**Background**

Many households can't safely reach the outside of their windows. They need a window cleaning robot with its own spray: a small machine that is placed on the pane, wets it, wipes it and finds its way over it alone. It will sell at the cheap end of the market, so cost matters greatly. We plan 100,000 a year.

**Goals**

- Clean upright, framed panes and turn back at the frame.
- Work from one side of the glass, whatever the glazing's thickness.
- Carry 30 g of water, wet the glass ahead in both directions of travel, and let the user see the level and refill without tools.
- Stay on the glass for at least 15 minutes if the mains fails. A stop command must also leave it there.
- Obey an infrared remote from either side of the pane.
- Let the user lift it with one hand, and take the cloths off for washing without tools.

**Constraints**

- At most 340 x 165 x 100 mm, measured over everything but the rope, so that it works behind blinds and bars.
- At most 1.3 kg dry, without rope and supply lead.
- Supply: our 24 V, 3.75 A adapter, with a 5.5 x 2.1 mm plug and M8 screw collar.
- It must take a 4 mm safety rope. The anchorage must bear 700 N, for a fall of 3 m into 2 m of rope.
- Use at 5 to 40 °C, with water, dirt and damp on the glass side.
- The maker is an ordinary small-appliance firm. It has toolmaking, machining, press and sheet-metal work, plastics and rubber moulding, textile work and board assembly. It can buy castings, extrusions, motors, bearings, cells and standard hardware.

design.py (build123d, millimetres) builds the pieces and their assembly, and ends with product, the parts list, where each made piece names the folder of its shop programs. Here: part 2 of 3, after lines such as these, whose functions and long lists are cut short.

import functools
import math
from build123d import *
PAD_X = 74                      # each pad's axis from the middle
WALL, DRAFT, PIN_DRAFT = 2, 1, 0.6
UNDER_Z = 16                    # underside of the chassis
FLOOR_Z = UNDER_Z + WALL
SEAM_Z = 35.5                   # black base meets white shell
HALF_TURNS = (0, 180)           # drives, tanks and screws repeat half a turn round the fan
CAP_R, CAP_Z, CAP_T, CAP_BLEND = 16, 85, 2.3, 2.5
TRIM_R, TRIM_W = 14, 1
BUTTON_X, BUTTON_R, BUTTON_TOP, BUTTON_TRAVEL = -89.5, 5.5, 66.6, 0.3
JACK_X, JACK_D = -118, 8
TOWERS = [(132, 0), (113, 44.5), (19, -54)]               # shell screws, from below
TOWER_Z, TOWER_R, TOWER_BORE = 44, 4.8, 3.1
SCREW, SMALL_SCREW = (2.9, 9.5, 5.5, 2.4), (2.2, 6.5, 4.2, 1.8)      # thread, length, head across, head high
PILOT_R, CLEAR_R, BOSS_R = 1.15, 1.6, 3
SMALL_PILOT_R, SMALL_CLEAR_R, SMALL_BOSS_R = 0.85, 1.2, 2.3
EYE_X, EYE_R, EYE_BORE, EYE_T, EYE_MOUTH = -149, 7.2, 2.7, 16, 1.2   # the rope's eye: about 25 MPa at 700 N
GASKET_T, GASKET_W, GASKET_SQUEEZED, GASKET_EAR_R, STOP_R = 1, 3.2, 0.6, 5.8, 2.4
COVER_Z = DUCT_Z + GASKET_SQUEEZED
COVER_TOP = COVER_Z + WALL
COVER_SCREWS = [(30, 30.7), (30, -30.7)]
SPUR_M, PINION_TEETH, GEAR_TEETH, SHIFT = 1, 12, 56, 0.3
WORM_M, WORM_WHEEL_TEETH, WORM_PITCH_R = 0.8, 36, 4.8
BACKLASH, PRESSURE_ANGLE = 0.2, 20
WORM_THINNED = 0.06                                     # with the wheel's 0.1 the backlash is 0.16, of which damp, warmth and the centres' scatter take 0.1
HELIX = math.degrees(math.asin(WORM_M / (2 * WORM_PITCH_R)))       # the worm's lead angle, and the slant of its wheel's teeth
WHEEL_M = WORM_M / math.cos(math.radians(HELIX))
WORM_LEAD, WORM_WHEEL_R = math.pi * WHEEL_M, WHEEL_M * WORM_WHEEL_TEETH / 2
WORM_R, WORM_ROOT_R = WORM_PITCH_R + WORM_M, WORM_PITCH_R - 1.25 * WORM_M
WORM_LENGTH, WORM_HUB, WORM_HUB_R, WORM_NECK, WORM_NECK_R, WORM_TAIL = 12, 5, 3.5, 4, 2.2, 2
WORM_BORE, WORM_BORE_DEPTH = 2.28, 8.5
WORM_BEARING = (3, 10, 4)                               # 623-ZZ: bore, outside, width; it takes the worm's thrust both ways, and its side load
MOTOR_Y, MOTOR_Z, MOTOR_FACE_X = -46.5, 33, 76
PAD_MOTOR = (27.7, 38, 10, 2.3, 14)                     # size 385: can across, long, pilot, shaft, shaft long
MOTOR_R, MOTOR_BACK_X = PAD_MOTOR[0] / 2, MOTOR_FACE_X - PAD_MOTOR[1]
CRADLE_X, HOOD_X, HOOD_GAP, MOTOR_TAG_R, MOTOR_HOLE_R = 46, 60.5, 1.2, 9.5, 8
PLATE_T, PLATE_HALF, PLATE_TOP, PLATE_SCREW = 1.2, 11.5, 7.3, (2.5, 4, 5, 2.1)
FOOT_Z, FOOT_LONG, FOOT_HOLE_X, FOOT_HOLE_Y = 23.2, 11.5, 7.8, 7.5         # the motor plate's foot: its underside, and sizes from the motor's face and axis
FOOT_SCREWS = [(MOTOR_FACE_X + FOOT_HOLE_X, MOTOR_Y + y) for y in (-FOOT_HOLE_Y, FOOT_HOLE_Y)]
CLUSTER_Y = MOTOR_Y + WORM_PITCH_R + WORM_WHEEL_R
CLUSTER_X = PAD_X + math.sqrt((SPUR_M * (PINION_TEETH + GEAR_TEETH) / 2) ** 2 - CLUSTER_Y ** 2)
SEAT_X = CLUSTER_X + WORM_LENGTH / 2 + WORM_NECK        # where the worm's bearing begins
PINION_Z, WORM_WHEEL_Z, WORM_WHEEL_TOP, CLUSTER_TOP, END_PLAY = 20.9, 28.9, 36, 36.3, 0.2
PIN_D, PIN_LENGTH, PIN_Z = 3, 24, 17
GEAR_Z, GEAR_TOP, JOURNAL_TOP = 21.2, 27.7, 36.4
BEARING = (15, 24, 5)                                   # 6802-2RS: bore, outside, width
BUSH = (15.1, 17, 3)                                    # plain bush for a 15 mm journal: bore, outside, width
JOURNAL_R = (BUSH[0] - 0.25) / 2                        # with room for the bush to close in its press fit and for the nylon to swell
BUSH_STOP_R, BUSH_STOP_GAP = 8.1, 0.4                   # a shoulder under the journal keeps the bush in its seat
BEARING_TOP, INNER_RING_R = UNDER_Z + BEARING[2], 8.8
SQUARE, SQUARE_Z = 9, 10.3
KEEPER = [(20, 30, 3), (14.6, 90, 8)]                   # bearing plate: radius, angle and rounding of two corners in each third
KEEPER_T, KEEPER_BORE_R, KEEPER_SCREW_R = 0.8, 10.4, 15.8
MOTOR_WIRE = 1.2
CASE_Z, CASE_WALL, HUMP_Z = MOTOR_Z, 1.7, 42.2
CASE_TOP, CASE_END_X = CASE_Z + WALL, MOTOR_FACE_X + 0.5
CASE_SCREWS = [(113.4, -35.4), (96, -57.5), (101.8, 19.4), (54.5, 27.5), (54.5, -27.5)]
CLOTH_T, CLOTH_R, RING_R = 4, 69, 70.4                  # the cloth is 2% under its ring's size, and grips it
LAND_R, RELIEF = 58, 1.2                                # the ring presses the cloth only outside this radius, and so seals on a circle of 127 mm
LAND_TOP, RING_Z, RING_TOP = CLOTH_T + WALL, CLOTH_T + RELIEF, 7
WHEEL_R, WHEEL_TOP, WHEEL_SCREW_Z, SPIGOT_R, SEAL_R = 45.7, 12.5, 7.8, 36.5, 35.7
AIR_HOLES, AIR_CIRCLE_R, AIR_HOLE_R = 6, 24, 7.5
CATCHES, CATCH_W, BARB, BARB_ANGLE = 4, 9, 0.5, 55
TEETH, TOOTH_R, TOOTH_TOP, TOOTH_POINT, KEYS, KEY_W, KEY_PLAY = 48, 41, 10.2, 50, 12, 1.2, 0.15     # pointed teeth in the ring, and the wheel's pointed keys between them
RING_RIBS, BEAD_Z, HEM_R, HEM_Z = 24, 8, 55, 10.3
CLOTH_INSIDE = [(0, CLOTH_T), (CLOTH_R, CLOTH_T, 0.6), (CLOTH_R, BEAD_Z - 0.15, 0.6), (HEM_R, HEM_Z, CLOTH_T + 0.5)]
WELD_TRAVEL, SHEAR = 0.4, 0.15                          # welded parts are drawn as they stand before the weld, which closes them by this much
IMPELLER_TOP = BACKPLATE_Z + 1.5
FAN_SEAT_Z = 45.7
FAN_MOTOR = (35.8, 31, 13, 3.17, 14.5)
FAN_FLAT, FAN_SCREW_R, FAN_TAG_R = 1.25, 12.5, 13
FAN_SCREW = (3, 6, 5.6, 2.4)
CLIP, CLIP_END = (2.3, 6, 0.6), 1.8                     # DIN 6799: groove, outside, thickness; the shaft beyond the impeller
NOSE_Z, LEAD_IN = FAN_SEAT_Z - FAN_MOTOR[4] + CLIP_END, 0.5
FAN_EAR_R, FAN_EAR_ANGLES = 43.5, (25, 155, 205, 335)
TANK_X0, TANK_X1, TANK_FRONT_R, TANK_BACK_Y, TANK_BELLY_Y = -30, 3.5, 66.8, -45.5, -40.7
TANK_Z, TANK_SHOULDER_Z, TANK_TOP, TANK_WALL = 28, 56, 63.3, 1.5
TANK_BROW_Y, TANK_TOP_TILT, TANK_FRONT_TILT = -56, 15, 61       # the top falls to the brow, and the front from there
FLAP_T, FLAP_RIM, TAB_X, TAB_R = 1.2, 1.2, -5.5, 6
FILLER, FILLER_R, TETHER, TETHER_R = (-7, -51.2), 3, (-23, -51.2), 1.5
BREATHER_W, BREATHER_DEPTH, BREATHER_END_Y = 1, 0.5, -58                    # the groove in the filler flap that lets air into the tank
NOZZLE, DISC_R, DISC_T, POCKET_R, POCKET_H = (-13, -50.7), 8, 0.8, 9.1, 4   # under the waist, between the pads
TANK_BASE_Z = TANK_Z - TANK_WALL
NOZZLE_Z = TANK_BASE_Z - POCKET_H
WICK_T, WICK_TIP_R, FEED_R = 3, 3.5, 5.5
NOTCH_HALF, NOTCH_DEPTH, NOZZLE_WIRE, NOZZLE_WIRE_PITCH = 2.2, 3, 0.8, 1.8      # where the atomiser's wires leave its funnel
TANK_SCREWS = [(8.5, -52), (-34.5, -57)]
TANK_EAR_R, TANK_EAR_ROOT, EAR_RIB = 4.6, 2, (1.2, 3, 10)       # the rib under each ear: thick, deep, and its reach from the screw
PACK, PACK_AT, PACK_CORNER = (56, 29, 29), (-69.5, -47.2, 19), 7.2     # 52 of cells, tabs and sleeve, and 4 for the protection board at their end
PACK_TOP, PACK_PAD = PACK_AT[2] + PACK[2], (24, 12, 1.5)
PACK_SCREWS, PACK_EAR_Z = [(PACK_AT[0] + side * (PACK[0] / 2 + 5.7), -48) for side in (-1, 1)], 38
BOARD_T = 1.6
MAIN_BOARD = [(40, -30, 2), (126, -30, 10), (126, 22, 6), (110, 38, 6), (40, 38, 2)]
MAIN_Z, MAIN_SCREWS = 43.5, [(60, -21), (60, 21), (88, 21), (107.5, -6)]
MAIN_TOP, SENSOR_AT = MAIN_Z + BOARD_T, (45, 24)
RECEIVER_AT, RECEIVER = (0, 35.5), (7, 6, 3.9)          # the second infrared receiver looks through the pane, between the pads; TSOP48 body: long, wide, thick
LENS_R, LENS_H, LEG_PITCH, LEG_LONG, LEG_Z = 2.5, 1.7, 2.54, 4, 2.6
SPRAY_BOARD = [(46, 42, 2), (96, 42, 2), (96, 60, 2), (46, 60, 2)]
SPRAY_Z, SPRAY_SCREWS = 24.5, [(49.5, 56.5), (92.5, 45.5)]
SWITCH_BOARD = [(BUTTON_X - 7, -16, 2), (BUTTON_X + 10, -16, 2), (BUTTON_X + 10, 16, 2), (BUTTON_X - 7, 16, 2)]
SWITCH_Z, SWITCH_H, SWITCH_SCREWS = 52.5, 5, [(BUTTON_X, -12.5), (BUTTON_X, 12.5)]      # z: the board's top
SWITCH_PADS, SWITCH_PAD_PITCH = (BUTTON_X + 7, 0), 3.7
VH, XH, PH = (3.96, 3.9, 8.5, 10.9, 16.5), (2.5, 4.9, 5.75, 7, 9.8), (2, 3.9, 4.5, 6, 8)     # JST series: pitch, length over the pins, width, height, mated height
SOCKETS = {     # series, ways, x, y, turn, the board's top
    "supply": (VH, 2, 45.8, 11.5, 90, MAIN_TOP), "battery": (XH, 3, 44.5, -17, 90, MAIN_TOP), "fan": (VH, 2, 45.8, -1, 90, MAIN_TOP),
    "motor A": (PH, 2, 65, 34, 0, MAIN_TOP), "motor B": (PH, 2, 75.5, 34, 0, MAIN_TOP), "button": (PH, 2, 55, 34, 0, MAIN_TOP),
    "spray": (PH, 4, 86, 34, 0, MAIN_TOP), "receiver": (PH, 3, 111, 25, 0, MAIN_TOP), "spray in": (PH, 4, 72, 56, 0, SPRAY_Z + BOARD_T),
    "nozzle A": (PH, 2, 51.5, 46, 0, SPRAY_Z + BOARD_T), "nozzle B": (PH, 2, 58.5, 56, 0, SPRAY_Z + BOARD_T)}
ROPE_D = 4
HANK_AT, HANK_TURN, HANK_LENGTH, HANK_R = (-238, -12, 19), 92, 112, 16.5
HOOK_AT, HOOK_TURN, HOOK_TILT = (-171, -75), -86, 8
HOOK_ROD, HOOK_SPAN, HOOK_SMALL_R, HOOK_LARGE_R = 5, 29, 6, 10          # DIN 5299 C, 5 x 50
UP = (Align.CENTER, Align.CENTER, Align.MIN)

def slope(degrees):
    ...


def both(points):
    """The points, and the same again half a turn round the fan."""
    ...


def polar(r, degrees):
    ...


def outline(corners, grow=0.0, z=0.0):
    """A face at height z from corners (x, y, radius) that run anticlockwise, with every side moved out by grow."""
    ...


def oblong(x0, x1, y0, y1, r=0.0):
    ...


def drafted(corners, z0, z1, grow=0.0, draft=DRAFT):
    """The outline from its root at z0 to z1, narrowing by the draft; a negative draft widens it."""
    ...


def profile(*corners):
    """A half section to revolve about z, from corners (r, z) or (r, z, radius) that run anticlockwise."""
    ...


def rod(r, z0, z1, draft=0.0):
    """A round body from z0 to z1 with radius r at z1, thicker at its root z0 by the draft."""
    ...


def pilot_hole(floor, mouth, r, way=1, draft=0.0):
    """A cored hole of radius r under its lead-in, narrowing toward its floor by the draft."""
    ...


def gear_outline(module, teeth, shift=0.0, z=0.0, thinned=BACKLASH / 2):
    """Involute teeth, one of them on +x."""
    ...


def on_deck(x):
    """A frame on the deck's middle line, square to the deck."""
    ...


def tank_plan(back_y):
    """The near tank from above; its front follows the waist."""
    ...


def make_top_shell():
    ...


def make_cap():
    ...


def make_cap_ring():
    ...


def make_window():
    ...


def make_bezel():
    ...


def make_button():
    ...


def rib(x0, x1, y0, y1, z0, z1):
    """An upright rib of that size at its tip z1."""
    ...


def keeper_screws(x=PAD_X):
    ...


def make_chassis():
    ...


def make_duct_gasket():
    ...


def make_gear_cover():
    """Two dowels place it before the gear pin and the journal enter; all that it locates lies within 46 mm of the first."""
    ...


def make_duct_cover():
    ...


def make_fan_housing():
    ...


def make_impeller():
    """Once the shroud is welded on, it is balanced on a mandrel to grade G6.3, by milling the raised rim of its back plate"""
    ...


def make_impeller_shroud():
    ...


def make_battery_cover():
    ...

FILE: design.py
# ================ Pad drive, wheel and cloth

def make_worm():
    """Single start, right hand, along z; at z = 0 the gap between two turns lies on +x. The hub takes the motor's shaft, and the journal the bearing and its clip."""
    half, flank = WORM_LENGTH / 2, slope(PRESSURE_ANGLE)
    gap = lambda r: WORM_LEAD / 4 + WORM_THINNED / 2 + (r - WORM_PITCH_R) * flank
    mouth, seat, journal = -half - WORM_HUB, half + WORM_NECK, WORM_BEARING[0] / 2
    groove, end = seat + WORM_BEARING[2], seat + WORM_BEARING[2] + WORM_TAIL
    with BuildPart() as turn:
        out = WORM_R + 0.2
        sweep(profile((WORM_ROOT_R, -gap(WORM_ROOT_R)), (out, -gap(out)), (out, gap(out)), (WORM_ROOT_R, gap(WORM_ROOT_R))), Edge.make_helix(WORM_LEAD, WORM_LEAD, WORM_PITCH_R), is_frenet=True)
    with BuildPart() as worm:
        revolve(profile((0, mouth), (WORM_HUB_R, mouth), (WORM_HUB_R, -half), (WORM_R - 1, -half), (WORM_R, 1 - half), (WORM_R, half), (WORM_NECK_R, half), (WORM_NECK_R, seat),
                        (journal, seat), (journal, groove), (CLIP[0] / 2, groove), (CLIP[0] / 2, groove + CLIP[2] + 0.05), (journal, groove + CLIP[2] + 0.05),
                        (journal, end - 0.3), (journal - 0.3, end), (0, end)), Axis.Z)
        for k in range(-4, 4):
            add(Pos(0, 0, k * WORM_LEAD) * turn.part, mode=Mode.SUBTRACT)
        # reamed 0.02 tight on the motor's shaft, which enters 7 mm and is backed at its rear end in the press
        revolve(profile((0, mouth), (WORM_BORE / 2 + 0.3, mouth), (WORM_BORE / 2, mouth + 0.3), (WORM_BORE / 2, mouth + WORM_BORE_DEPTH), (0, mouth + WORM_BORE_DEPTH + 0.4)), Axis.Z, mode=Mode.SUBTRACT)
    return worm.part


def make_motor_plate():
    """An angle of sheet: the 385 motor's face is screwed to its leg, and its foot (-y) to the chassis."""
    sole, bend = FOOT_Z - MOTOR_Z, 2 * PLATE_T
    with BuildPart() as plate:
        section = [(sole, 0, bend), (PLATE_TOP, 0, 0), (PLATE_TOP, PLATE_T, 0), (sole + PLATE_T, PLATE_T, bend - PLATE_T), (sole + PLATE_T, FOOT_LONG, 0), (sole, FOOT_LONG, 0)]
        extrude(Plane.YZ * outline(section), amount=PLATE_HALF, both=True)
        with Locations((0, 0, PLATE_T)):
            Hole(PAD_MOTOR[2] / 2 + 0.05, PLATE_T)
            with PolarLocations(MOTOR_HOLE_R, 2):
                Hole(PLATE_SCREW[0] / 2 + 0.1, PLATE_T)
        with Locations(Plane.XZ.offset(-sole)), Locations((-FOOT_HOLE_Y, FOOT_HOLE_X), (FOOT_HOLE_Y, FOOT_HOLE_X)):
            Hole(SMALL_CLEAR_R + 0.1, PLATE_T)
    return plate.part


def worm_wheel_twist(z):
    """How far the worm wheel's teeth have turned at z, from the level of the worm."""
    return math.degrees((z - MOTOR_Z) * slope(HELIX) / WORM_WHEEL_R)


def make_cluster_gear():
    """Worm wheel and pinion. The wheel's teeth are helical, right hand, at the worm's lead angle."""
    rim = WORM_WHEEL_R - 1.25 * WORM_M - 2
    with BuildPart() as gear:
        extrude(gear_outline(SPUR_M, PINION_TEETH, SHIFT, PINION_Z), WORM_WHEEL_Z - PINION_Z, dir=(0, 0, 1))
        add(Solid.make_loft([Rot(0, 0, worm_wheel_twist(z)) * gear_outline(WHEEL_M, WORM_WHEEL_TEETH, 0, z).outer_wire() for z in (WORM_WHEEL_Z, WORM_WHEEL_TOP)], ruled=True))
        add(rod(rim - 0.2, CLUSTER_TOP, WORM_WHEEL_Z + 2.2, 2), mode=Mode.SUBTRACT)
        add(rod(3.6, WORM_WHEEL_Z, CLUSTER_TOP, 2))
        add(rod(PIN_D / 2 + 0.06, PINION_Z, CLUSTER_TOP), mode=Mode.SUBTRACT)
    return gear.part


def square(grow, z0, z1, draft):
    return drafted(oblong(-SQUARE / 2, SQUARE / 2, -SQUARE / 2, SQUARE / 2, 1.5), z0, z1, grow, draft)


def make_output_gear():
    seat, web, stop = BEARING[0] / 2 - 0.01, GEAR_TOP - 2.2, CASE_Z - BUSH_STOP_GAP
    with BuildPart() as gear:
        extrude(gear_outline(SPUR_M, GEAR_TEETH, -SHIFT, GEAR_Z), GEAR_TOP - GEAR_Z, dir=(0, 0, 1))
        add(rod(23.4, GEAR_Z, web, 2), mode=Mode.SUBTRACT)
        # hub: bearing seat, shoulder on the inner ring, shoulder under the cover's bush, and the journal that runs in it
        revolve(profile((0, UNDER_Z + 0.3), (seat - 0.4, UNDER_Z + 0.3), (seat, UNDER_Z + 0.8), (seat, BEARING_TOP), (INNER_RING_R - 0.1, BEARING_TOP), (INNER_RING_R, GEAR_TOP - 1),
                        (BUSH_STOP_R + 0.1, GEAR_TOP - 1), (BUSH_STOP_R, stop), (JOURNAL_R, stop), (JOURNAL_R, JOURNAL_TOP - 0.6), (JOURNAL_R - 0.6, JOURNAL_TOP), (0, JOURNAL_TOP)), Axis.Z)
        add(square(0, UNDER_Z + 0.3, SQUARE_Z, 0.6))
        add(rod(5, JOURNAL_TOP, UNDER_Z + 2.8, DRAFT), mode=Mode.SUBTRACT)
        add(pilot_hole(UNDER_Z + 2.8, SQUARE_Z, PILOT_R, -1, PIN_DRAFT), mode=Mode.SUBTRACT)
    return gear.part


def keeper_outline():
    return [(*polar(r, angle + turn), corner) for turn in (0, 120, 240) for r, angle, corner in KEEPER]


def make_bearing_plate():
    """Keeps the bearing's outer ring in the chassis when a cloth ring is pulled off."""
    with BuildPart() as plate:
        with BuildSketch():
            add(outline(keeper_outline()))
            Circle(KEEPER_BORE_R, mode=Mode.SUBTRACT)
            with Locations(*keeper_screws(0)):
                Circle(SMALL_CLEAR_R, mode=Mode.SUBTRACT)
        extrude(amount=KEEPER_T)
    return plate.part


def make_wheel():
    plate = WHEEL_TOP - WALL
    with BuildPart() as wheel:
        revolve(profile((0, WHEEL_SCREW_Z), (INNER_RING_R - 1, WHEEL_SCREW_Z), (INNER_RING_R - 0.9, plate), (WHEEL_R - 2, plate), (WHEEL_R - 1.85, RING_TOP), (WHEEL_R - 0.4, RING_TOP), (WHEEL_R - 0.08, RING_TOP + 0.8),
                        (WHEEL_R, WHEEL_TOP), (SPIGOT_R, WHEEL_TOP), (SPIGOT_R - 0.05, WHEEL_TOP + 2.4), (SPIGOT_R - 1.4, WHEEL_TOP + 2.4), (SPIGOT_R - 1.5, WHEEL_TOP),
                        (INNER_RING_R - 0.3, WHEEL_TOP), (INNER_RING_R - 0.4, UNDER_Z), (0, UNDER_Z)), Axis.Z)
        with PolarLocations(0, AIR_HOLES, 180 / AIR_HOLES):      # ribs that keep the cloth off the air holes
            add(rib(INNER_RING_R - 1.6, TOOTH_R - 1.5, -0.6, 0.6, plate, WHEEL_SCREW_Z + 0.2))
        with Locations((0, 0, WHEEL_TOP)), PolarLocations(AIR_CIRCLE_R, AIR_HOLES):
            Hole(AIR_HOLE_R, WALL)
        # keys inside the rim: their points find the gaps between the ring's teeth, and their straight sides carry the torque
        with BuildPart(mode=Mode.PRIVATE) as key:
            tip, half = RING_Z + 0.1, KEY_W / 2
            extrude(Plane.YZ.offset(TOOTH_R) * outline([(0, tip, 0), (half, tip + half, 0), (half + 0.05, plate, 0), (-half - 0.05, plate, 0), (-half, tip + half, 0)]), WHEEL_R - TOOTH_R)
            revolve(profile((TOOTH_R + 0.2, tip), (WHEEL_R - 2.3, tip), (WHEEL_R - 2.25, RING_TOP), (WHEEL_R - 1.5, RING_TOP), (WHEEL_R - 1.5, plate), (TOOTH_R + 0.1, plate)), Axis.Z, mode=Mode.INTERSECT)
        with PolarLocations(0, KEYS):
            add(key.part)
        add(square(0.07, UNDER_Z, SQUARE_Z - 0.3, 0.6), mode=Mode.SUBTRACT)
        add(rod(CLEAR_R, WHEEL_SCREW_Z, SQUARE_Z), mode=Mode.SUBTRACT)
    return wheel.part


def make_wheel_seal():
    """A V-ring, 2% under the spigot's size; its lip is drawn 0.6 into the chassis that it presses on."""
    r = SPIGOT_R
    with BuildPart() as seal:
        revolve(profile((SEAL_R, WHEEL_TOP), (r + 3.4, WHEEL_TOP), (r + 8, UNDER_Z - 0.5), (r + 8, UNDER_Z + 0.6), (r + 7.6, UNDER_Z + 0.6), (r + 3.2, WHEEL_TOP + 1.3), (r + 2, WHEEL_TOP + 2.2), (SEAL_R, WHEEL_TOP + 2.2)), Axis.Z)
    return seal.part


def catch_window(z):
    """Under a catch's barb, for the mould's steel; the wheel's rim covers it."""
    return drafted(oblong(WHEEL_R - 5, WHEEL_R + 1, -CATCH_W / 2, CATCH_W / 2), RING_Z, z, 0.1) & rod(WHEEL_R + 0.15, RING_Z, z).cut(rod(WHEEL_R - BARB - 0.5, RING_Z, z))


def make_cloth_ring():
    bore, bead, ledge = WHEEL_R + 0.15, BEAD_Z, WHEEL_R - 2.1
    with BuildPart() as ring:
        revolve(profile((ledge, RING_Z), (LAND_R - RELIEF, RING_Z), (LAND_R, CLOTH_T), (RING_R, CLOTH_T, 1.5), (RING_R, bead, 1.5), (RING_R - 2.4, bead), (RING_R - 2.6, LAND_TOP),
                        (LAND_R + 1, LAND_TOP), (LAND_R, RING_TOP), (bore + 1.7, RING_TOP), (bore + 1.55, WHEEL_TOP), (bore + 0.12, WHEEL_TOP), (bore, RING_TOP), (ledge, RING_TOP)), Axis.Z)
        with BuildPart(mode=Mode.PRIVATE) as web:
            add(rib(bore + 1, RING_R - 1.8, -0.55, 0.55, LAND_TOP, HEM_Z))
            split(bisect_by=Plane((HEM_R, 0, HEM_Z), z_dir=(HEM_Z - bead, 0, RING_R - 2.4 - HEM_R)), keep=Keep.BOTTOM)
        with PolarLocations(0, RING_RIBS, 180 / RING_RIBS):
            add(web.part)
        # pointed teeth all round: wherever the ring is offered up, they turn it by 4 degrees at most, until the wheel's keys drop between them
        def gable(r):
            half = r * slope(180 / TEETH) - KEY_W / 2 - KEY_PLAY
            eaves = TOOTH_TOP - half * slope(TOOTH_POINT)
            return Wire.make_polygon([(r, -half, RING_Z), (r, half, RING_Z), (r, half - 0.03, eaves), (r, 0, TOOTH_TOP), (r, 0.03 - half, eaves)])
        with BuildPart(mode=Mode.PRIVATE) as tooth:
            add(Solid.make_loft([gable(TOOTH_R - 1), gable(ledge + 1)], ruled=True))
            revolve(profile((TOOTH_R, RING_Z), (ledge + 0.3, RING_Z), (ledge + 0.3, RING_TOP), (ledge, RING_TOP), (ledge - 0.1, TOOTH_TOP + 1), (TOOTH_R + 0.1, TOOTH_TOP + 1)), Axis.Z, mode=Mode.INTERSECT)
        with PolarLocations(0, TEETH, 180 / TEETH):
            add(tooth.part)
        # catches over the wheel's edge: a free finger with a barb, 25 degrees going on (about 25 N) and steep coming off (about 50 N, against 17 N of suction); peeled from one side, the ring comes off for washing
        with BuildPart(mode=Mode.PRIVATE) as finger:
            under_barb = lambda r: WHEEL_TOP + (WHEEL_R - r) / slope(BARB_ANGLE)
            crest = under_barb(WHEEL_R - BARB)
            revolve(profile((bore, RING_TOP), (bore + 1.15, RING_TOP), (bore + 1, UNDER_Z - 0.9), (bore + 0.25, UNDER_Z - 0.9), (WHEEL_R - BARB, crest + 0.3), (WHEEL_R - BARB, crest), (bore - 0.06, under_barb(bore - 0.06))), Axis.Z)
            add(drafted(oblong(WHEEL_R - 3, bore + 4, -CATCH_W / 2, CATCH_W / 2), RING_TOP, UNDER_Z), mode=Mode.INTERSECT)
        with PolarLocations(0, CATCHES):
            add(drafted(oblong(WHEEL_R - 1.3, bore + 3, -CATCH_W / 2 - 1.6, CATCH_W / 2 + 1.6), RING_TOP, UNDER_Z, draft=-DRAFT), mode=Mode.SUBTRACT)
            add(catch_window(RING_TOP), mode=Mode.SUBTRACT)
            add(finger.part)
    return ring.part


def make_cloth():
    """Microfibre, stretched round the ring and drawn in on top."""
    out, round_r = CLOTH_R + CLOTH_T, CLOTH_T + 1.1
    with BuildPart() as cloth:
        revolve(profile((0, 0), (out, 0, round_r), (out, BEAD_Z + CLOTH_T - 0.8, round_r), (HEM_R + CLOTH_T, HEM_Z + CLOTH_T - 0.6, 0.5), (HEM_R + CLOTH_T, HEM_Z + CLOTH_T), (HEM_R, HEM_Z + CLOTH_T), *CLOTH_INSIDE[::-1]), Axis.Z)
    return cloth.part


# ================ Spray module

def tank_top_z(y, sink=0.0):
    return TANK_TOP + (y - TANK_BACK_Y) * slope(TANK_TOP_TILT) - sink / math.cos(math.radians(TANK_TOP_TILT))


def tank_face(tilt, sink=0.0):
    """A plane through the tank's brow, tilted toward the front."""
    return Plane(Pos(0, TANK_BROW_Y, tank_top_z(TANK_BROW_Y)) * Rot(tilt, 0, 0)).offset(-sink)


def tank_body(sink=0.0):
    with BuildPart() as body:
        add(drafted(tank_plan(TANK_BACK_Y), TANK_Z, TANK_TOP + 1, 0.2 - sink, 0.6))
        add(drafted(tank_plan(TANK_BELLY_Y), TANK_Z, TANK_SHOULDER_Z - sink, 0.2 - sink, 0.6))
        split(bisect_by=tank_face(TANK_TOP_TILT, sink and sink + FLAP_T), keep=Keep.BOTTOM)
        split(bisect_by=tank_face(TANK_FRONT_TILT, sink), keep=Keep.BOTTOM)
    return body.part


def flap_plan(front):
    x0, x1, back = TANK_X0 + FLAP_RIM + 0.3, TANK_X1 - FLAP_RIM - 0.3, TANK_BACK_Y - FLAP_RIM
    return [(x0, front, 0), (x1, front, 0), (x1, back, 3.4), (x0, back, 3.4)]


def make_tank():
    """Its rim stands on the ridge of its base."""
    with BuildPart() as tank:
        add(tank_body())
        add(tank_body(TANK_WALL), mode=Mode.SUBTRACT)
        split(bisect_by=Plane.XY.offset(TANK_Z + WELD_TRAVEL), keep=Keep.TOP)
        # the flap's recess, open to the front; filler and tether holes
        add(drafted(flap_plan(-70), TANK_SHOULDER_Z, TANK_TOP + 1, draft=-DRAFT).split(tank_face(TANK_TOP_TILT, FLAP_T), Keep.TOP), mode=Mode.SUBTRACT)
        for at, r in ((FILLER, FILLER_R), (TETHER, TETHER_R)):
            add(Pos(*at) * rod(r, TANK_SHOULDER_Z, TANK_TOP), mode=Mode.SUBTRACT)
    return tank.part


def make_tank_base():
    plan = tank_plan(TANK_BELLY_Y)
    with BuildPart() as base:
        with BuildSketch(Plane.XY.offset(TANK_BASE_Z)) as plate:
            add(outline(plan, 0.2))
            for x, y in TANK_SCREWS:
                with Locations((x + math.copysign(3, NOZZLE[0] - x), y)):
                    SlotCenterToCenter(6, 2 * TANK_EAR_R)
            fillet([v for v in plate.vertices() if any(abs(abs(v.Y - y) - TANK_EAR_R) < 0.01 and TANK_EAR_R - 1 < abs(v.X - x) < TANK_EAR_R + 1 for x, y in TANK_SCREWS)], TANK_EAR_ROOT)
        extrude(amount=TANK_WALL)
        # a rib round the post under each ear carries the squeeze of the atomiser's ring to the screw
        thick, deep, reach = EAR_RIB
        horseshoe = lambda r, end, draft: drafted([(-r, -r, r - 0.1), (end, -r, 0), (end, r, 0), (-r, r, r - 0.1)], TANK_BASE_Z, TANK_BASE_Z - deep, draft=draft)
        with Locations(*(Pos(x, y) * Rot(0, 0, 180 * (x > NOZZLE[0])) for x, y in TANK_SCREWS)):
            add(horseshoe(TANK_EAR_R - 0.05, reach, DRAFT).cut(horseshoe(TANK_EAR_R - thick, reach + 1, -DRAFT)))
        # tongue that locates the tank for welding, and the 80 degree energy director under the middle of its rim; the horn bears on the base from below, within 6 mm of the seam
        add(drafted(plan, TANK_Z, TANK_Z + 1.5, 0.12 - TANK_WALL, 5).cut(drafted(plan, TANK_Z, TANK_Z + 1.5, -1.1 - TANK_WALL, -3)))
        rim, ridge = 0.2 - TANK_WALL / 2, WELD_TRAVEL * slope(40) + 0.05
        add(drafted(plan, TANK_Z, TANK_Z + WELD_TRAVEL, rim + ridge, 40).cut(drafted(plan, TANK_Z, TANK_Z + WELD_TRAVEL, rim - ridge, -40)))
        with Locations(NOZZLE):
            add(rod(POCKET_R + 1.1, TANK_BASE_Z, NOZZLE_Z, DRAFT))
            add(rod(POCKET_R - 0.05, NOZZLE_Z, TANK_BASE_Z, 1.5), mode=Mode.SUBTRACT)
            add(rod(FEED_R, TANK_BASE_Z, TANK_Z), mode=Mode.SUBTRACT)
        with Locations(*((*at, TANK_Z) for at in TANK_SCREWS)):
            Hole(CLEAR_R, TANK_WALL)
    return base.part


def breather():
    """Lets air into the tank as it sprays: a groove up the plug's front and along the flap's underside, to where the tab overhangs; too narrow for air and water to pass each other"""
    plan = oblong(FILLER[0] - BREATHER_W / 2, FILLER[0] + BREATHER_W / 2, BREATHER_END_Y, FILLER[1] - FILLER_R - 0.2 + BREATHER_DEPTH)
    return drafted(plan, TANK_SHOULDER_Z, TANK_TOP, draft=0).split(tank_face(TANK_TOP_TILT, FLAP_T - BREATHER_DEPTH), Keep.BOTTOM)


def make_filler_flap():
    """Its plug and its tether are drawn 0.2 into the tank's holes."""
    seat = tank_top_z(FILLER[1], FLAP_T)
    with BuildPart() as flap:
        with BuildSketch(Plane.XY.offset(TANK_SHOULDER_Z)):
            with Locations((TAB_X, TANK_BROW_Y - 2.8 + TAB_R)):
                Circle(TAB_R)
            add(outline(flap_plan(TANK_BROW_Y - 0.3), -0.15))
        extrude(amount=TANK_TOP + 1 - TANK_SHOULDER_Z)
        split(bisect_by=tank_face(TANK_TOP_TILT, FLAP_T), keep=Keep.TOP)
        with Locations(FILLER):
            add(Solid.revolve(profile((FILLER_R - 1.2, seat - 4), (FILLER_R - 0.4, seat - 4), (FILLER_R + 0.2, seat - 3), (FILLER_R + 0.2, seat + 1), (0, seat + 1), (0, seat - 0.6), (FILLER_R - 1.3, seat - 0.6)), 360, Axis.Z))
        with Locations(TETHER):
            add(Solid.revolve(profile((0, seat - 3.5), (1, seat - 3.5), (TETHER_R + 0.6, seat - 2.3), (TETHER_R + 0.6, seat - 2), (TETHER_R + 0.2, seat - 2), (TETHER_R + 0.2, seat + 1), (0, seat + 1)), 360, Axis.Z))
        split(bisect_by=tank_face(TANK_TOP_TILT, -0.2), keep=Keep.BOTTOM)
        add(breather(), mode=Mode.SUBTRACT)
    return flap.part


def make_wick():
    """Open-cell sponge. On an upright pane it lifts the water from the tank's lowest wall to the mesh, on which its tip is drawn 0.1 deep."""
    with BuildPart() as wick:
        add(drafted(tank_plan(TANK_BELLY_Y), TANK_Z, TANK_Z + WICK_T, -1.15 - TANK_WALL, 3))
        tip = NOZZLE_Z + (POCKET_H + DISC_T) / 2 - 0.1
        with Locations(NOZZLE):
            add(Solid.revolve(profile((0, tip), (WICK_TIP_R, tip), (FEED_R + 0.2, TANK_BASE_Z), (FEED_R + 0.25, TANK_Z), (0, TANK_Z)), 360, Axis.Z))
    return wick.part


def make_atomiser_ring():
    """Squeezed 0.8 in height between tank base and chassis. Its tab stops up the funnel's notch, drawn 0.2 into sides and floor, and so closes on the two wires that lie in its grooves."""
    high, low = POCKET_H / 2 + DISC_T / 2, POCKET_H / 2 - DISC_T / 2
    with BuildPart() as ring:
        revolve(profile((DISC_R - 1.6, -0.4), (POCKET_R - 0.1, -0.4, 0.6), (POCKET_R - 0.1, POCKET_H + 0.4, 0.6), (DISC_R - 1.6, POCKET_H + 0.4), (DISC_R - 1.6, high), (DISC_R, high), (DISC_R, low), (DISC_R - 1.6, low)), Axis.Z)
        sole = -NOTCH_DEPTH - 0.2
        add(drafted(oblong(DISC_R - 1.4, DISC_R + 0.3, -NOTCH_HALF - 0.2, NOTCH_HALF + 0.2), 0, sole, draft=0))
        with Locations((DISC_R, 0, sole)), GridLocations(0, NOZZLE_WIRE_PITCH, 1, 2):
            Box(4, NOZZLE_WIRE, NOZZLE_WIRE + 0.2, align=UP, mode=Mode.SUBTRACT)
    return ring.part


# ================ Boards, bare

def bare_board(corners, screws, hole_r):
    with BuildPart() as board:
        with BuildSketch():
            add(outline(corners))
            with Locations(*screws):
                Circle(hole_r, mode=Mode.SUBTRACT)
        extrude(amount=BOARD_T)
    return board.part


def make_main_board():
    with BuildPart() as board:
        add(bare_board(MAIN_BOARD, MAIN_SCREWS, CLEAR_R))
        with Locations(*((x, y, BOARD_T) for series, _, x, y, _, _ in SOCKETS.values() if series == VH)), GridLocations(0, VH[0], 1, 2):
            Hole(0.85, BOARD_T)      # for the power sockets' posts
    return board.part


def make_spray_board():
    return bare_board(SPRAY_BOARD, SPRAY_SCREWS, SMALL_CLEAR_R)


def make_switch_board():
    return bare_board(SWITCH_BOARD, SWITCH_SCREWS, SMALL_CLEAR_R)


# ================ Bought parts

def make_screw(thread, length, head, high, point=0.8):
    with BuildPart() as screw:
        revolve(profile((0, -length), (thread * (0.1 if point > 0.5 else 0.38), -length), (thread / 2, point * thread - length), (thread / 2, 0), (head / 2, 0), (head / 2, high, high * 0.55), (0, high)), Axis.Z)
        with BuildSketch(Plane.XY.offset(high)):
            Rectangle(thread, thread / 4)
            Rectangle(thread / 4, thread)
        extrude(amount=-high / 2, mode=Mode.SUBTRACT)
    return screw.part


def make_can(size, tag_r, screw_r, thread):
    """A brushed motor's can, its face on z = 0 and its shaft toward +z; the tags lie on y."""
    across, long, pilot, shaft, _ = size
    with BuildPart() as can:
        revolve(profile((shaft / 2 + 0.02, -long - 3), (pilot / 2, -long - 3, 0.8), (pilot / 2, -long), (across / 2, -long), (across / 2, 0, 1), (pilot / 2, 0), (pilot / 2, 3, 0.5), (shaft / 2 + 0.02, 3)), Axis.Z)
        add(rod(across / 2 - 4.5, 3 - long, -5.5), mode=Mode.SUBTRACT)       # inside the magnets
        with Locations((0, -tag_r, -long - 1.75), (0, tag_r, -long - 1.75)):
            Box(2.8, 0.5, 3.5)
        with PolarLocations(screw_r, 2):
            Hole(thread / 2, 5)
        with BuildSketch(Plane.XY.offset(-long)):      # cooling slots in the end cap
            for angle in range(45, 360, 90):
                SlotArc(Edge.make_three_point_arc(*(polar(pilot / 2 + 3, angle + a) for a in (-22, 0, 22))), 1.6)
        extrude(amount=1.5, mode=Mode.SUBTRACT)
    return can.part


def make_rotor(size, flat=0):
    across, long, _, shaft, out = size
    with BuildPart() as rotor:
        add(rod(shaft / 2, -long - 3.5, out))
        chamfer(rotor.edges().filter_by(GeomType.CIRCLE), 0.3)
        add(rod(across / 2 - 5, 10 - long, -6.5))     # armature
        add(rod(4, 3.2 - long, 10 - long))            # commutator
        if flat:
            with Locations((FAN_FLAT + 1, 0, out - flat)):
                Box(2, shaft, flat, align=UP, mode=Mode.SUBTRACT)
            groove = out - CLIP_END
            revolve(profile((CLIP[0] / 2, groove), (shaft, groove), (shaft, groove + CLIP[2] + 0.05), (CLIP[0] / 2, groove + CLIP[2] + 0.05)), Axis.Z, mode=Mode.SUBTRACT)
    return rotor.part


def make_clip():
    """Open toward +x."""
    groove, outside, thick = CLIP
    with BuildPart() as clip:
        with BuildSketch():
            Circle(outside / 2)
            Circle(groove / 2, mode=Mode.SUBTRACT)
            Rectangle(outside, 0.85 * groove, align=(Align.MIN, Align.CENTER), mode=Mode.SUBTRACT)
        extrude(amount=thick)
    return clip.part


def make_bearing_ring(r0, r1, width):
    with BuildPart() as ring:
        revolve(profile((r0, 0, 0.2), (r1, 0, 0.2), (r1, width, 0.2), (r0, width, 0.2)), Axis.Z)
    return ring.part


def make_gear_pin():
    with BuildPart() as pin:
        Cylinder(PIN_D / 2, PIN_LENGTH, align=UP)
        chamfer(pin.edges().filter_by(GeomType.CIRCLE), 0.3)
    return pin.part


def make_battery():
    """Four 14500 cells, two by two, along x in their sleeve, with the protection board across one end."""
    with BuildPart() as pack:
        with BuildSketch(Plane.YZ):
            with Locations((0, PACK[2] / 2)):
                RectangleRounded(PACK[1], PACK[2], PACK_CORNER)
        extrude(amount=PACK[0] / 2, both=True)
    return pack.part


def make_battery_pad():
    """Squeezed by a third, it presses the pack against its cover."""
    with BuildPart() as pad:
        Box(*PACK_PAD, align=UP)
    return pad.part


def make_jack():
    """Panel socket for a 5.5 x 2.1 plug with a screw collar; the panel's outer face is z = 0."""
    with BuildPart() as jack:
        revolve(profile((0, -11), (4.8, -11), (4.8, -WALL - 1.5), (5.4, -WALL - 1.5), (5.4, -WALL), (JACK_D / 2, -WALL), (JACK_D / 2, 4.6), (JACK_D / 2 - 0.4, 5), (2.9, 5), (2.9, -4.5), (1, -4.5), (1, 3, 0.8), (0, 3)), Axis.Z)
        with Locations((0, -2.5, -12.5), (0, 2.5, -12.5)):
            Box(2.4, 0.5, 3)
    return jack.part


def make_jack_nut():
    with BuildPart() as nut:
        with BuildSketch():
            RegularPolygon(5, 6, major_radius=False)
            Circle(JACK_D / 2, mode=Mode.SUBTRACT)
        extrude(amount=2)
    return nut.part


def make_tact_switch():
    with BuildPart() as switch:
        Box(6, 6, 3.5, align=UP)
        add(rod(1.8, 2.5 - BUTTON_TRAVEL, 3.5), mode=Mode.SUBTRACT)
    return switch.part


def make_tact_plunger():
    with BuildPart() as plunger:
        add(rod(1.75, 2.5, SWITCH_H))
    return plunger.part


def make_socket(series, ways):
    """A keyed JST header with its plug in it; the ways lie along x."""
    pitch, ends, width, high, mated = series
    long = pitch * (ways - 1) + ends
    with BuildPart() as socket:
        Box(long, width, high, align=UP)
        Box(long - 1.4, width - 1.5, mated, align=UP)
        with Locations((0, -width / 2 + 0.4, high)):
            Box(1, 0.8, 1, align=UP)
    return socket.part


def make_pressure_sensor():
    """Under the board, its port downward."""
    with BuildPart() as sensor:
        with Locations((0, 0, -3)):
            Box(7, 7, 3, align=UP)
        add(rod(1.55, -3, -7.5))
        add(rod(0.6, -2, -7.5), mode=Mode.SUBTRACT)
    return sensor.part


def make_receiver():
    """Its face on z = 0 and its lens downward; the legs, cut short, point toward +x."""
    with BuildPart() as receiver:
        Box(*RECEIVER, align=UP)
        revolve(profile((0, -LENS_H), (LENS_R, -LENS_H, LENS_H - 0.1), (LENS_R, 0), (0, 0)), Axis.Z)
        with Locations(((RECEIVER[0] + LEG_LONG) / 2, 0, LEG_Z)), GridLocations(0, LEG_PITCH, 1, 3):
            Box(LEG_LONG, 0.7, 0.5)
    return receiver.part


def make_pressure_tube():
    with BuildPart() as tube:
        with BuildSketch():
            Circle(2.5)
            Circle(1.5, mode=Mode.SUBTRACT)
        extrude(amount=MAIN_Z - 3.5 - COVER_TOP)
    return tube.part


def make_atomiser():
    with BuildPart() as disc:
        Cylinder(DISC_R, DISC_T, align=UP)
        add(rod(3.8, 0, DISC_T - 0.2), mode=Mode.SUBTRACT)     # the piezo ring leaves the mesh free
    return disc.part


def make_snap_hook():
    """Pear-shaped; its small end is at the origin and its gate on +y."""
    lean = math.degrees(math.asin((HOOK_LARGE_R - HOOK_SMALL_R) / HOOK_SPAN))
    small = [polar(HOOK_SMALL_R, 90 + lean), (-HOOK_SMALL_R, 0), polar(HOOK_SMALL_R, -90 - lean)]
    large = [Vector(HOOK_SPAN, 0) + Vector(p) for p in (polar(HOOK_LARGE_R, -90 - lean), (HOOK_LARGE_R, 0), polar(HOOK_LARGE_R, 90 + lean))]
    with BuildPart() as hook:
        with BuildLine() as spine:
            ThreePointArc(*small)
            Line(small[2], large[0])
            ThreePointArc(*large)
        with BuildSketch(spine.wire() ^ 0):
            Circle(HOOK_ROD / 2)
        sweep(path=spine.wire())
        way = Vector(small[0]) - large[2]
        add(Solid.make_cylinder(HOOK_ROD / 2 + 0.2, way.length - 1.6, Plane(large[2] + way.normalized() * 0.8, z_dir=way)))
        add(Solid.make_cylinder(HOOK_ROD / 2 - 0.9, way.length + 1, Plane(large[2] - way.normalized() * 0.5, z_dir=way)))
    return hook.part


# ================ Leads and rope

def lead(d, colour, *corners):
    """A wire on the body through these corners, each rounded to a little over three diameters."""
    points = [Vector(c) for c in corners]
    ways = [(b - a).normalized() for a, b in zip(points, points[1:])]
    through = [(points[0], ways[0])]
    for corner, a, b in zip(points[1:], ways, ways[1:]):
        back = max(3.3 * d * slope(a.get_angle(b) / 2), 1.5)
        through += [(corner - a * back, a), (corner + b * back, b)]
    through.append((points[-1], ways[-1]))
    return {"d": d, "finish": colour + " plastic", "through": [["body", tuple(p), tuple(way)] for p, way in through]}


def plug(name, way, z):
    """The last two corners of a wire that comes down from height z into one way of a plug."""
    series, ways, x, y, turn, board = SOCKETS[name]
    dx, dy = polar((way - (ways - 1) / 2) * series[0], turn)
    return (x + dx, y + dy, z), (x + dx, y + dy, board + series[4])

def leads():
    wires = []
    for way, side, colour in ((0, -1, "red"), (1, 1, "black")):
        s = 0.75 * side
        tag = (on_deck(JACK_X) * Pos(0, 2.5 * side, -14)).position
        wires.append(lead(1.6, colour, tag, (tag.X + 1, tag.Y, 39.5), (-100, 1.2 * s, 41.5), (-60, 1.2 * s, 43), (-42, 29.3 + 1.2 * s, 60), (18, 29.3 + 1.2 * s, 60), (31, 11.5 + 2 * side, 68.5), *plug("supply", way, 68.5)))
        tag = (1.4, FAN_TAG_R * side, FAN_SEAT_Z + FAN_MOTOR[1] + 1.8)
        wires.append(lead(1.6, colour, tag, (22, tag[1], tag[2] - 0.5), *plug("fan", way, 73)))
        for name, sign, lane in (("motor B", 1, [(53.5 + s, -30, 58.5), (53.5 + s, 20, 58.5)]), ("motor A", -1, [(-12, 37.6 + s, 54), (26, 37.6 + s, 54), (42, 38 + s, 58.5)])):
            x, y, z = sign * (MOTOR_BACK_X - 9 + 2 * s), sign * MOTOR_Y, MOTOR_Z + MOTOR_TAG_R * side
            wires.append(lead(MOTOR_WIRE, colour, (sign * (MOTOR_BACK_X - 3), y, z), (x, y, z), (x, y, 54), *lane, *plug(name, way, 58.5)))
        pad = (SWITCH_PADS[0], side * SWITCH_PAD_PITCH / 2)
        wires.append(lead(1, "white", (*pad, SWITCH_Z - BOARD_T), (*pad, 46), (-66, 13 + s, 46), (-48, 33.5 + s, 57), (36, 33.5 + s, 57), *plug("button", way, 57)))
        for name, sign, run in (("nozzle A", 1, [(11, -43 + s, 21), (11, -43 + s, 56), (28, -27 + s, 56), (36 + s, -12, 56), (36 + s, 12, 56), (36 + s, 30, 47), (42 + s, 44, 39.5)]), ("nozzle B", -1, [(42, 51 + s, 21), (42, 51 + s, 39.5)])):
            x, y, z = sign * NOZZLE[0] + 4.2, sign * NOZZLE[1] + side * NOZZLE_WIRE_PITCH / 2, NOZZLE_Z - NOTCH_DEPTH + NOZZLE_WIRE / 2
            wires.append(lead(NOZZLE_WIRE, colour, (x, y, NOZZLE_Z + (POCKET_H - DISC_T) / 2), (x, y, z), (x + 9, y, z), *run, *plug(name, way, 39.5)))
    for way, colour in enumerate(("red", "white", "black")):
        s = 1.5 * (way - 1)
        wires.append(lead(1.4, colour, (PACK_AT[0] + PACK[0] / 2, -40.8 + s, 35), (-36.5, -40.8 + s, 35), (-36.5, -40.8 + s, 60), (-20, -33 + s, 60), (28, -33 + s, 60), *plug("battery", way, 60.5)))
    for way, colour in enumerate(("white", "black", "red")):
        s, z = way - 1, FLOOR_Z + LEG_Z
        x, y = RECEIVER_AT[0] + RECEIVER[0] / 2 + LEG_LONG, RECEIVER_AT[1] + LEG_PITCH * s
        wires.append(lead(1, colour, (x, y, z), (x + 4, y, z), (22, 38 + 1.2 * s, z), (86, 38 + 1.2 * s, z), (103 + 2 * s, 41 + 1.6 * s, z), (103 + 2 * s, 41 + 1.6 * s, 56.6), *plug("receiver", way, 56.6)))
    wires += [lead(1, "white", *plug("spray", way, 57)[::-1], *plug("spray in", way, 55)) for way in range(4)]
    return wires


def rope():
    """Knotted through the eye, hanked up, and spliced round the snap hook."""
    hank = lambda u, r, angle: tuple((Pos(*HANK_AT) * Rot(0, 0, HANK_TURN) * Pos(u, *polar(r, angle))).position)
    low = SEAM_Z - EYE_T
    points = [(-162, -4, 15), (-162, -5, 23), *((-167 + 0.8 * k, -4.4 * math.cos(k * math.pi / 2), 29 + 4.4 * math.sin(k * math.pi / 2)) for k in range(8)), (-159, 0, low + 0.5), (-153.5, 0, low - 3.2),
              (EYE_X, 0, low), (EYE_X, 0, SEAM_Z + 1), (-152.5, 0, 40), (-158.5, 0, 37), (-164, 0, 29.5), (-171, 6, 27), (-188, 20, 24), (-201, 24, 16), (-201, 12, 8), (-212, 11, 8)]
    end, waist = HANK_LENGTH / 2, HANK_R - ROPE_D
    for k in range(7):
        out, back, flare = 245 + 26 * k, 65 + 26 * k, waist + 3.5
        reach = end - 2 * (k % 3)
        points += [hank(25, waist, out), hank(reach - 12, flare, out), hank(reach, 3, out + 90), hank(reach - 12, flare, back), hank(25, waist, back), hank(-25, waist, back),
                   hank(10 - reach, flare + 0.5, back), hank(-reach, 3, back + 90), hank(10 - reach, flare + 0.5, out + 26), hank(-25, waist, out + 26)]
    points += [hank(25, waist, 70), (-246, 38, 27), (-251, 52, 24), (-256, 44, 23), (-252, 24, 25), (-255, 4, 25), (-262, -3, 24), (-256, -9, 27)]
    points += [hank(26 - 1.05 * k, HANK_R, 180 - 90 * k) for k in range(2, 53)]
    points += [(-268, -43, 16), (-276, -50, 11), (-262, -53, 11), (-250, -46, 27), (-236, -46, 37), (-219, -50, 27), (-203, -52, 16), (-192, -61, 11), (-183, -69, 10),
               (-177, -73, 12.6), (-172.5, -76, 8), (-176, -73, 2.4), (-183, -70, 5.6), (-195, -60, 8)]
    ends = [points[0], *points, points[-1]]
    return {"d": ROPE_D, "finish": "black fabric", "through": [["body", p, tuple((Vector(b) - Vector(a)).normalized())] for a, p, b in zip(ends, points, ends[2:])]}


def copies(piece, *numbers):
    return [f"{piece}-{n}" for n in numbers]


if __name__ == "__main__":
    SIDES = [Rot(0, 0, turn) for turn in HALF_TURNS[::-1]]       # drive A at the rope end, then drive B
    TANKS = [Rot(0, 0, turn) for turn in HALF_TURNS]             # near side, then far side
    FLIP = Rot(180, 0, 0)
    MESH = math.degrees(math.atan2(CLUSTER_Y, CLUSTER_X - PAD_X))
    GEAR_TURN = MESH - (-(MESH + 180) % (360 / PINION_TEETH)) * PINION_TEETH / GEAR_TEETH + 180 / GEAR_TEETH
    PADS = [side * Pos(PAD_X, 0) * Rot(0, 0, GEAR_TURN) for side in SIDES]
    MOTOR = Location(Plane((MOTOR_FACE_X, MOTOR_Y, MOTOR_Z), x_dir=(0, 1, 0), z_dir=(1, 0, 0)))
    WORM = Location(Plane((CLUSTER_X, MOTOR_Y, MOTOR_Z), x_dir=(0, 1, 0), z_dir=(1, 0, 0)))
    WORM_END = WORM * Pos(0, 0, SEAT_X - CLUSTER_X)
    HOOK_Z = HOOK_ROD / 2 + (HOOK_SPAN + HOOK_LARGE_R) * math.sin(math.radians(HOOK_TILT))

    screw, small_screw, motor_screw = make_screw(*SCREW), make_screw(*SMALL_SCREW), make_screw(*FAN_SCREW, point=0.12)
    motor_plate, plate_screw = make_motor_plate(), make_screw(*PLATE_SCREW, point=0.12)
    pad_motor, pad_rotor, worm, cluster, pin, gear = make_can(PAD_MOTOR, MOTOR_TAG_R, MOTOR_HOLE_R, PLATE_SCREW[0]), make_rotor(PAD_MOTOR), make_worm(), make_cluster_gear(), make_gear_pin(), make_output_gear()
    outer_ring, inner_ring = make_bearing_ring(INNER_RING_R + 0.4, BEARING[1] / 2, BEARING[2]), make_bearing_ring(BEARING[0] / 2, INNER_RING_R + 0.15, BEARING[2])
    worm_outer, worm_inner = make_bearing_ring(3.1, WORM_BEARING[1] / 2, WORM_BEARING[2]), make_bearing_ring(WORM_BEARING[0] / 2, 2.6, WORM_BEARING[2])
    gear_cover, bush, clip = make_gear_cover(), make_bearing_ring(BUSH[0] / 2, BUSH[1] / 2, BUSH[2]), make_clip()
    wheel, seal, cloth_ring, cloth = make_wheel(), make_wheel_seal(), make_cloth_ring(), make_cloth()
    bearing_plate, wick = make_bearing_plate(), make_wick()
    tank, tank_base, flap, atomiser_ring, atomiser = make_tank(), make_tank_base(), make_filler_flap(), make_atomiser_ring(), make_atomiser()

    def sockets(series, ways):
        socket = make_socket(series, ways)
        return [Pos(x, y, z) * Rot(0, 0, turn) * socket for kind, n, x, y, turn, z in SOCKETS.values() if (kind, n) == (series, ways)]

    assembly = Compound(children=[
        make_chassis(),  # Chassis-1
        make_top_shell(),  # Top shell-1
        Pos(0, 0, CAP_Z) * make_cap(),  # Cap-1
        Pos(0, 0, CAP_Z + CAP_T - TRIM_W) * make_cap_ring(),  # Cap ring-1
        make_window(),  # Window-1
        Pos(BUTTON_X, 0) * make_bezel(),  # Bezel-1
        Pos(BUTTON_X, 0) * make_button(),  # Button-1
        on_deck(JACK_X) * make_jack(),  # Jack-1
        on_deck(JACK_X) * make_jack_nut(),  # Jack nut-1
        Pos(0, 0, SWITCH_Z - BOARD_T) * make_switch_board(),  # Switch board-1
        Pos(BUTTON_X, 0, SWITCH_Z) * make_tact_switch(),  # Tact switch-1
        Pos(BUTTON_X, 0, SWITCH_Z) * make_tact_plunger(),  # Tact switch plunger-1
        Pos(0, 0, COVER_Z - GASKET_T) * make_duct_gasket(),  # Duct gasket-1
        make_duct_cover(),  # Duct cover-1
        make_fan_housing(),  # Fan housing-1
        Pos(0, 0, FAN_SEAT_Z) * FLIP * make_can(FAN_MOTOR, FAN_TAG_R, FAN_SCREW_R, FAN_SCREW[0]),  # Fan motor-1
        Pos(0, 0, FAN_SEAT_Z) * FLIP * make_rotor(FAN_MOTOR, flat=IMPELLER_TOP - LEAD_IN - NOSE_Z + CLIP_END),  # Fan motor rotor-1
        make_impeller(),  # Impeller-1
        make_impeller_shroud(),  # Impeller shroud-1
        Pos(0, 0, NOSE_Z - CLIP[2]) * clip,  # Impeller clip-1
        *[Pos(x, 0, FAN_SEAT_Z - WALL) * FLIP * motor_screw for x in (-FAN_SCREW_R, FAN_SCREW_R)],  # Fan motor screw
        *[side * MOTOR * pad_motor for side in SIDES],  # Pad motor
        *[side * MOTOR * pad_rotor for side in SIDES],  # Pad motor rotor
        *[side * MOTOR * motor_plate for side in SIDES],  # Motor plate
        *[side * MOTOR * Pos(x, 0, PLATE_T) * plate_screw for side in SIDES for x in (-MOTOR_HOLE_R, MOTOR_HOLE_R)],  # Plate screw
        *[side * WORM * worm for side in SIDES],  # Worm
        *[side * WORM_END * worm_outer for side in SIDES],  # Worm bearing outer ring
        *[side * WORM_END * worm_inner for side in SIDES],  # Worm bearing inner ring
        *[side * WORM_END * Pos(0, 0, WORM_BEARING[2]) * clip for side in SIDES],  # Worm clip
        *[side * Pos(*at, FOOT_Z + PLATE_T) * small_screw for side in SIDES for at in FOOT_SCREWS],  # Foot screw
        *[side * gear_cover for side in SIDES],  # Gear cover
        *[side * Pos(PAD_X, 0, CASE_Z) * bush for side in SIDES],  # Journal bush
        *[side * Pos(*at, CASE_TOP) * screw for side in SIDES for at in CASE_SCREWS],  # Case screw
        *[side * Pos(CLUSTER_X, CLUSTER_Y) * cluster for side in SIDES],  # Cluster gear
        *[side * Pos(CLUSTER_X, CLUSTER_Y, PIN_Z) * pin for side in SIDES],  # Gear pin
        *[pad * gear for pad in PADS],  # Output gear
        *[pad * Pos(0, 0, UNDER_Z) * outer_ring for pad in PADS],  # Bearing outer ring
        *[pad * Pos(0, 0, UNDER_Z) * inner_ring for pad in PADS],  # Bearing inner ring
        *[side * Pos(PAD_X, 0, UNDER_Z - KEEPER_T) * bearing_plate for side in SIDES],  # Bearing plate
        *[side * Pos(*at, UNDER_Z - KEEPER_T) * FLIP * small_screw for side in SIDES for at in keeper_screws()],  # Bearing screw
        *[pad * wheel for pad in PADS],  # Wheel
        *[pad * seal for pad in PADS],  # Wheel seal
        *[pad * Pos(0, 0, WHEEL_SCREW_Z) * FLIP * screw for pad in PADS],  # Wheel screw
        *[pad * cloth_ring for pad in PADS],  # Cloth ring
        *[pad * cloth for pad in PADS],  # Cloth
        *[side * tank for side in TANKS],  # Tank
        *[side * tank_base for side in TANKS],  # Tank base
        *[side * flap for side in TANKS],  # Filler flap
        *[side * wick for side in TANKS],  # Wick
        *[Pos(*at, NOZZLE_Z) * atomiser_ring for at in both([NOZZLE])],  # Atomiser ring
        *[side * Pos(*NOZZLE, NOZZLE_Z + (POCKET_H - DISC_T) / 2) * atomiser for side in TANKS],  # Atomiser
        Pos(*PACK_AT) * make_battery(),  # Battery-1
        Pos(*PACK_AT[:2], FLOOR_Z) * make_battery_pad(),  # Battery pad-1
        make_battery_cover(),  # Battery cover-1
        Pos(0, 0, MAIN_Z) * make_main_board(),  # Main board-1
        Pos(0, 0, SPRAY_Z) * make_spray_board(),  # Spray board-1
        Pos(*SENSOR_AT, MAIN_Z) * make_pressure_sensor(),  # Pressure sensor-1
        Pos(*SENSOR_AT, COVER_TOP) * make_pressure_tube(),  # Pressure tube-1
        Pos(*RECEIVER_AT, FLOOR_Z) * make_receiver(),  # Rear receiver-1
        *sockets(VH, 2),  # Power connector
        *sockets(XH, 3),  # Battery connector
        *sockets(PH, 2),  # Small connector
        *sockets(PH, 3),  # Receiver connector
        *sockets(PH, 4),  # Spray connector
        *[Pos(*at, COVER_TOP) * screw for at in both(COVER_SCREWS)],  # Cover screw
        *[Pos(*polar(FAN_EAR_R, a), COVER_TOP + WALL) * screw for a in FAN_EAR_ANGLES],  # Housing screw
        *[Pos(*at, MAIN_TOP) * screw for at in MAIN_SCREWS],  # Board screw
        *[Pos(*at, TANK_Z) * screw for at in both(TANK_SCREWS)],  # Tank screw
        *[Pos(*at, PACK_EAR_Z + WALL) * screw for at in PACK_SCREWS],  # Battery screw
        *[Pos(*at, TOWER_Z - WALL) * FLIP * screw for at in both(TOWERS)],  # Shell screw
        *[Pos(*at, SPRAY_Z + BOARD_T) * small_screw for at in SPRAY_SCREWS],  # Small screw
        *[Pos(*at, SWITCH_Z - BOARD_T) * FLIP * small_screw for at in SWITCH_SCREWS],  # Small screw
        Pos(*HOOK_AT, HOOK_Z) * Rot(0, 0, HOOK_TURN) * Rot(0, HOOK_TILT, 0) * make_snap_hook(),  # Snap hook-1
    ])

    def made(name, material, finish, **more):
        return {name: {"folder": name.lower().replace(" ", "_"), "material": material, "finish": finish, **more}}

    def put(names, way=(0, 0, 1), travel=60, **more):
        return {"put": [names] if isinstance(names, str) else names, "from": way, "travel": travel, **more}

    def group(name, first, *steps):
        return {"group": name, "steps": [{"put": first}, *steps]}

    WHITE, BLACK, BLUE, BELOW = "#f2f3f6 plastic", "#1b1b1d plastic", "#121a48 plastic", (0, 0, -1)
    DRIVES = [(1, "A", -1), (2, "B", 1)]
    TAPPING = {"bought": "TAPPING 2.9x9.5", "finish": "zinc steel"}
    PAD_MOTOR_NAME = "brushed DC motor 385, 24 V 0.7 A, 5400 rpm, 19 mNm"
    FAN_MOTOR_NAME = "brushed DC motor 36 x 31, 14.4 V 3.4 A, 20000 rpm, 17 mNm"
    SWITCH_NAME = "tact switch 6 x 6 x 5, 12 V 50 mA, 3.5 N"
    TURNING = {f"pad {letter}": [f"{piece}-{n}" for piece in ("Cloth", "Cloth ring", "Wheel", "Wheel seal", "Wheel screw", "Output gear", "Bearing inner ring")] for n, letter, _ in DRIVES}
    TURNING |= {f"cluster {letter}": [f"Cluster gear-{n}"] for n, letter, _ in DRIVES}
    TURNING |= {f"rotor {letter}": [f"{piece}-{n}" for piece in ("Pad motor rotor", "Worm", "Worm bearing inner ring", "Worm clip")] for n, letter, _ in DRIVES}
    ON_MAIN_BOARD = [*copies("Power connector", 1, 2), "Battery connector-1", *copies("Small connector", 1, 2, 3), "Receiver connector-1", "Spray connector-1"]
    ON_SPRAY_BOARD = [*copies("Small connector", 4, 5), "Spray connector-2"]
    SHELL_SCREWS, COVER_SCREW_COPIES = copies("Shell screw", *range(1, 7)), copies("Cover screw", 1, 2, 3, 4)
    BODY = ["Chassis-1", "Top shell-1", "Cap-1", "Cap ring-1", "Window-1", "Bezel-1", "Jack-1", "Jack nut-1", "Switch board-1", "Tact switch-1", "Duct gasket-1", "Duct cover-1", "Fan housing-1", "Fan motor-1",
            *copies("Bearing screw", *range(1, 7)), *copies("Case screw", *range(1, 11)), "Battery-1", "Battery pad-1", "Battery cover-1", "Main board-1", "Spray board-1", "Pressure sensor-1", "Pressure tube-1", "Rear receiver-1", "Snap hook-1", *ON_MAIN_BOARD, *ON_SPRAY_BOARD, *SHELL_SCREWS, *COVER_SCREW_COPIES,
            *(c for piece in ("Gear cover", "Journal bush", "Worm bearing outer ring", "Fan motor screw", "Pad motor", "Motor plate", "Gear pin", "Bearing outer ring", "Bearing plate", "Tank", "Tank base", "Wick", "Filler flap", "Atomiser ring", "Atomiser", "Battery screw") for c in copies(piece, 1, 2)),
            *(c for piece in ("Housing screw", "Board screw", "Tank screw", "Small screw", "Plate screw", "Foot screw") for c in copies(piece, 1, 2, 3, 4))]

    product = {
        "name": "Twin-pad window cleaning robot with spray",
        "yearly": 100000,
        "pieces": {
            **made("Chassis", "ABS", BLACK), **made("Top shell", "ABS", WHITE), **made("Cap", "ABS", BLACK), **made("Cap ring", "ABS", "chrome"),
            **made("Window", "PC", "#1c1416 plastic"), **made("Bezel", "ABS", BLACK), **made("Button", "ABS", WHITE),
            **made("Duct gasket", "foam", "dark grey foam"), **made("Duct cover", "ABS", BLACK), **made("Gear cover", "ABS", BLACK), **made("Fan housing", "ABS", BLACK),
            **made("Impeller", "PA6-GF30", "grey plastic"), **made("Impeller shroud", "PA6-GF30", "grey plastic"),
            **made("Motor plate", "galvanised steel DX51D", "zinc steel"), **made("Worm", "brass C360", "brass"), **made("Cluster gear", "acetal (POM)", "white plastic"), **made("Output gear", "PA6-GF30", "#e8e2cc plastic"),
            **made("Wheel", "ABS", BLACK), **made("Wheel seal", "rubber NBR", "black rubber"), **made("Cloth ring", "ABS", BLACK), **made("Cloth", "fabric", "#8d8574 fabric"),
            **made("Tank", "PC", BLUE), **made("Tank base", "PC", BLUE), **made("Filler flap", "silicone", "#767d82 rubber"), **made("Atomiser ring", "silicone", "white rubber"),
            **made("Bearing plate", "galvanised steel DX51D", "zinc steel"), **made("Wick", "foam", "white foam"),
            **made("Battery cover", "ABS", BLACK), **made("Main board", "FR4", "green"), **made("Spray board", "FR4", "green"), **made("Switch board", "FR4", "green"),
            "Fan motor": {"bought": FAN_MOTOR_NAME, "finish": "zinc steel", "grams": 85,
                          "threads": [{"male": False, "d": 3, "pitch": 0.5, "from": [x, 0, 0], "to": [x, 0, -5]} for x in (-FAN_SCREW_R, FAN_SCREW_R)]},
            "Fan motor rotor": {"bought": FAN_MOTOR_NAME, "finish": "steel", "grams": 35},
            "Pad motor": {"bought": PAD_MOTOR_NAME, "finish": "zinc steel", "grams": 48,
                          "threads": [{"male": False, "d": 2.5, "pitch": 0.45, "from": [x, 0, 0], "to": [x, 0, -5]} for x in (-MOTOR_HOLE_R, MOTOR_HOLE_R)]},
            "Pad motor rotor": {"bought": PAD_MOTOR_NAME, "finish": "steel", "grams": 22},
            "Bearing outer ring": {"bought": "BEARING 6802"}, "Bearing inner ring": {"bought": "BEARING 6802"}, "Gear pin": {"bought": "ISO2338 3x24"},
            "Worm bearing outer ring": {"bought": "BEARING 623"}, "Worm bearing inner ring": {"bought": "BEARING 623"}, "Worm clip": {"bought": "DIN6799 2.3"},
            "Journal bush": {"bought": "acetal plain bush 15 x 17 x 3", "finish": "white plastic", "material": "acetal (POM)", "grams": 0.3},
            "Battery": {"bought": "lithium-ion battery pack 4S 14500, 14.8 V 650 mAh, with protection board, balancer and thermistor", "finish": "#1550c8 plastic", "grams": 82},
            "Jack": {"bought": "DC panel socket 5.5 x 2.1, M8 x 0.75 barrel, 30 V 5 A", "finish": "nickel", "material": "brass C360", "grams": 4,
                     "threads": [{"male": True, "d": JACK_D, "pitch": 0.75, "from": [0, 0, 5], "to": [0, 0, -WALL]}]},
            "Jack nut": {"bought": "panel nut M8 x 0.75, 10 across flats", "finish": "nickel", "material": "brass C360", "grams": 0.6,
                         "threads": [{"male": False, "d": JACK_D, "pitch": 0.75, "from": [0, 0, 0], "to": [0, 0, 2]}]},
            "Tact switch": {"bought": SWITCH_NAME, "finish": "black plastic", "grams": 0.25}, "Tact switch plunger": {"bought": SWITCH_NAME, "finish": "black plastic", "grams": 0.05},
            "Atomiser": {"bought": "piezo mesh atomiser disc 16 mm, 110 kHz, 1.5 W", "finish": "stainless steel", "grams": 0.8},
            "Pressure sensor": {"bought": "vacuum sensor XGZP6859D, 3.3 V, -10 kPa", "finish": "black plastic", "grams": 0.4},
            "Pressure tube": {"bought": "silicone hose 3 x 5", "finish": "white rubber", "material": "silicone", "grams": 0.15},
            "Rear receiver": {"bought": "infrared receiver TSOP4838, 3.3 V, 38 kHz", "finish": "black plastic", "grams": 0.3},
            "Power connector": {"bought": "JST VH connector, 2 ways, header and plug, 10 A", "finish": "white plastic", "grams": 1.5},
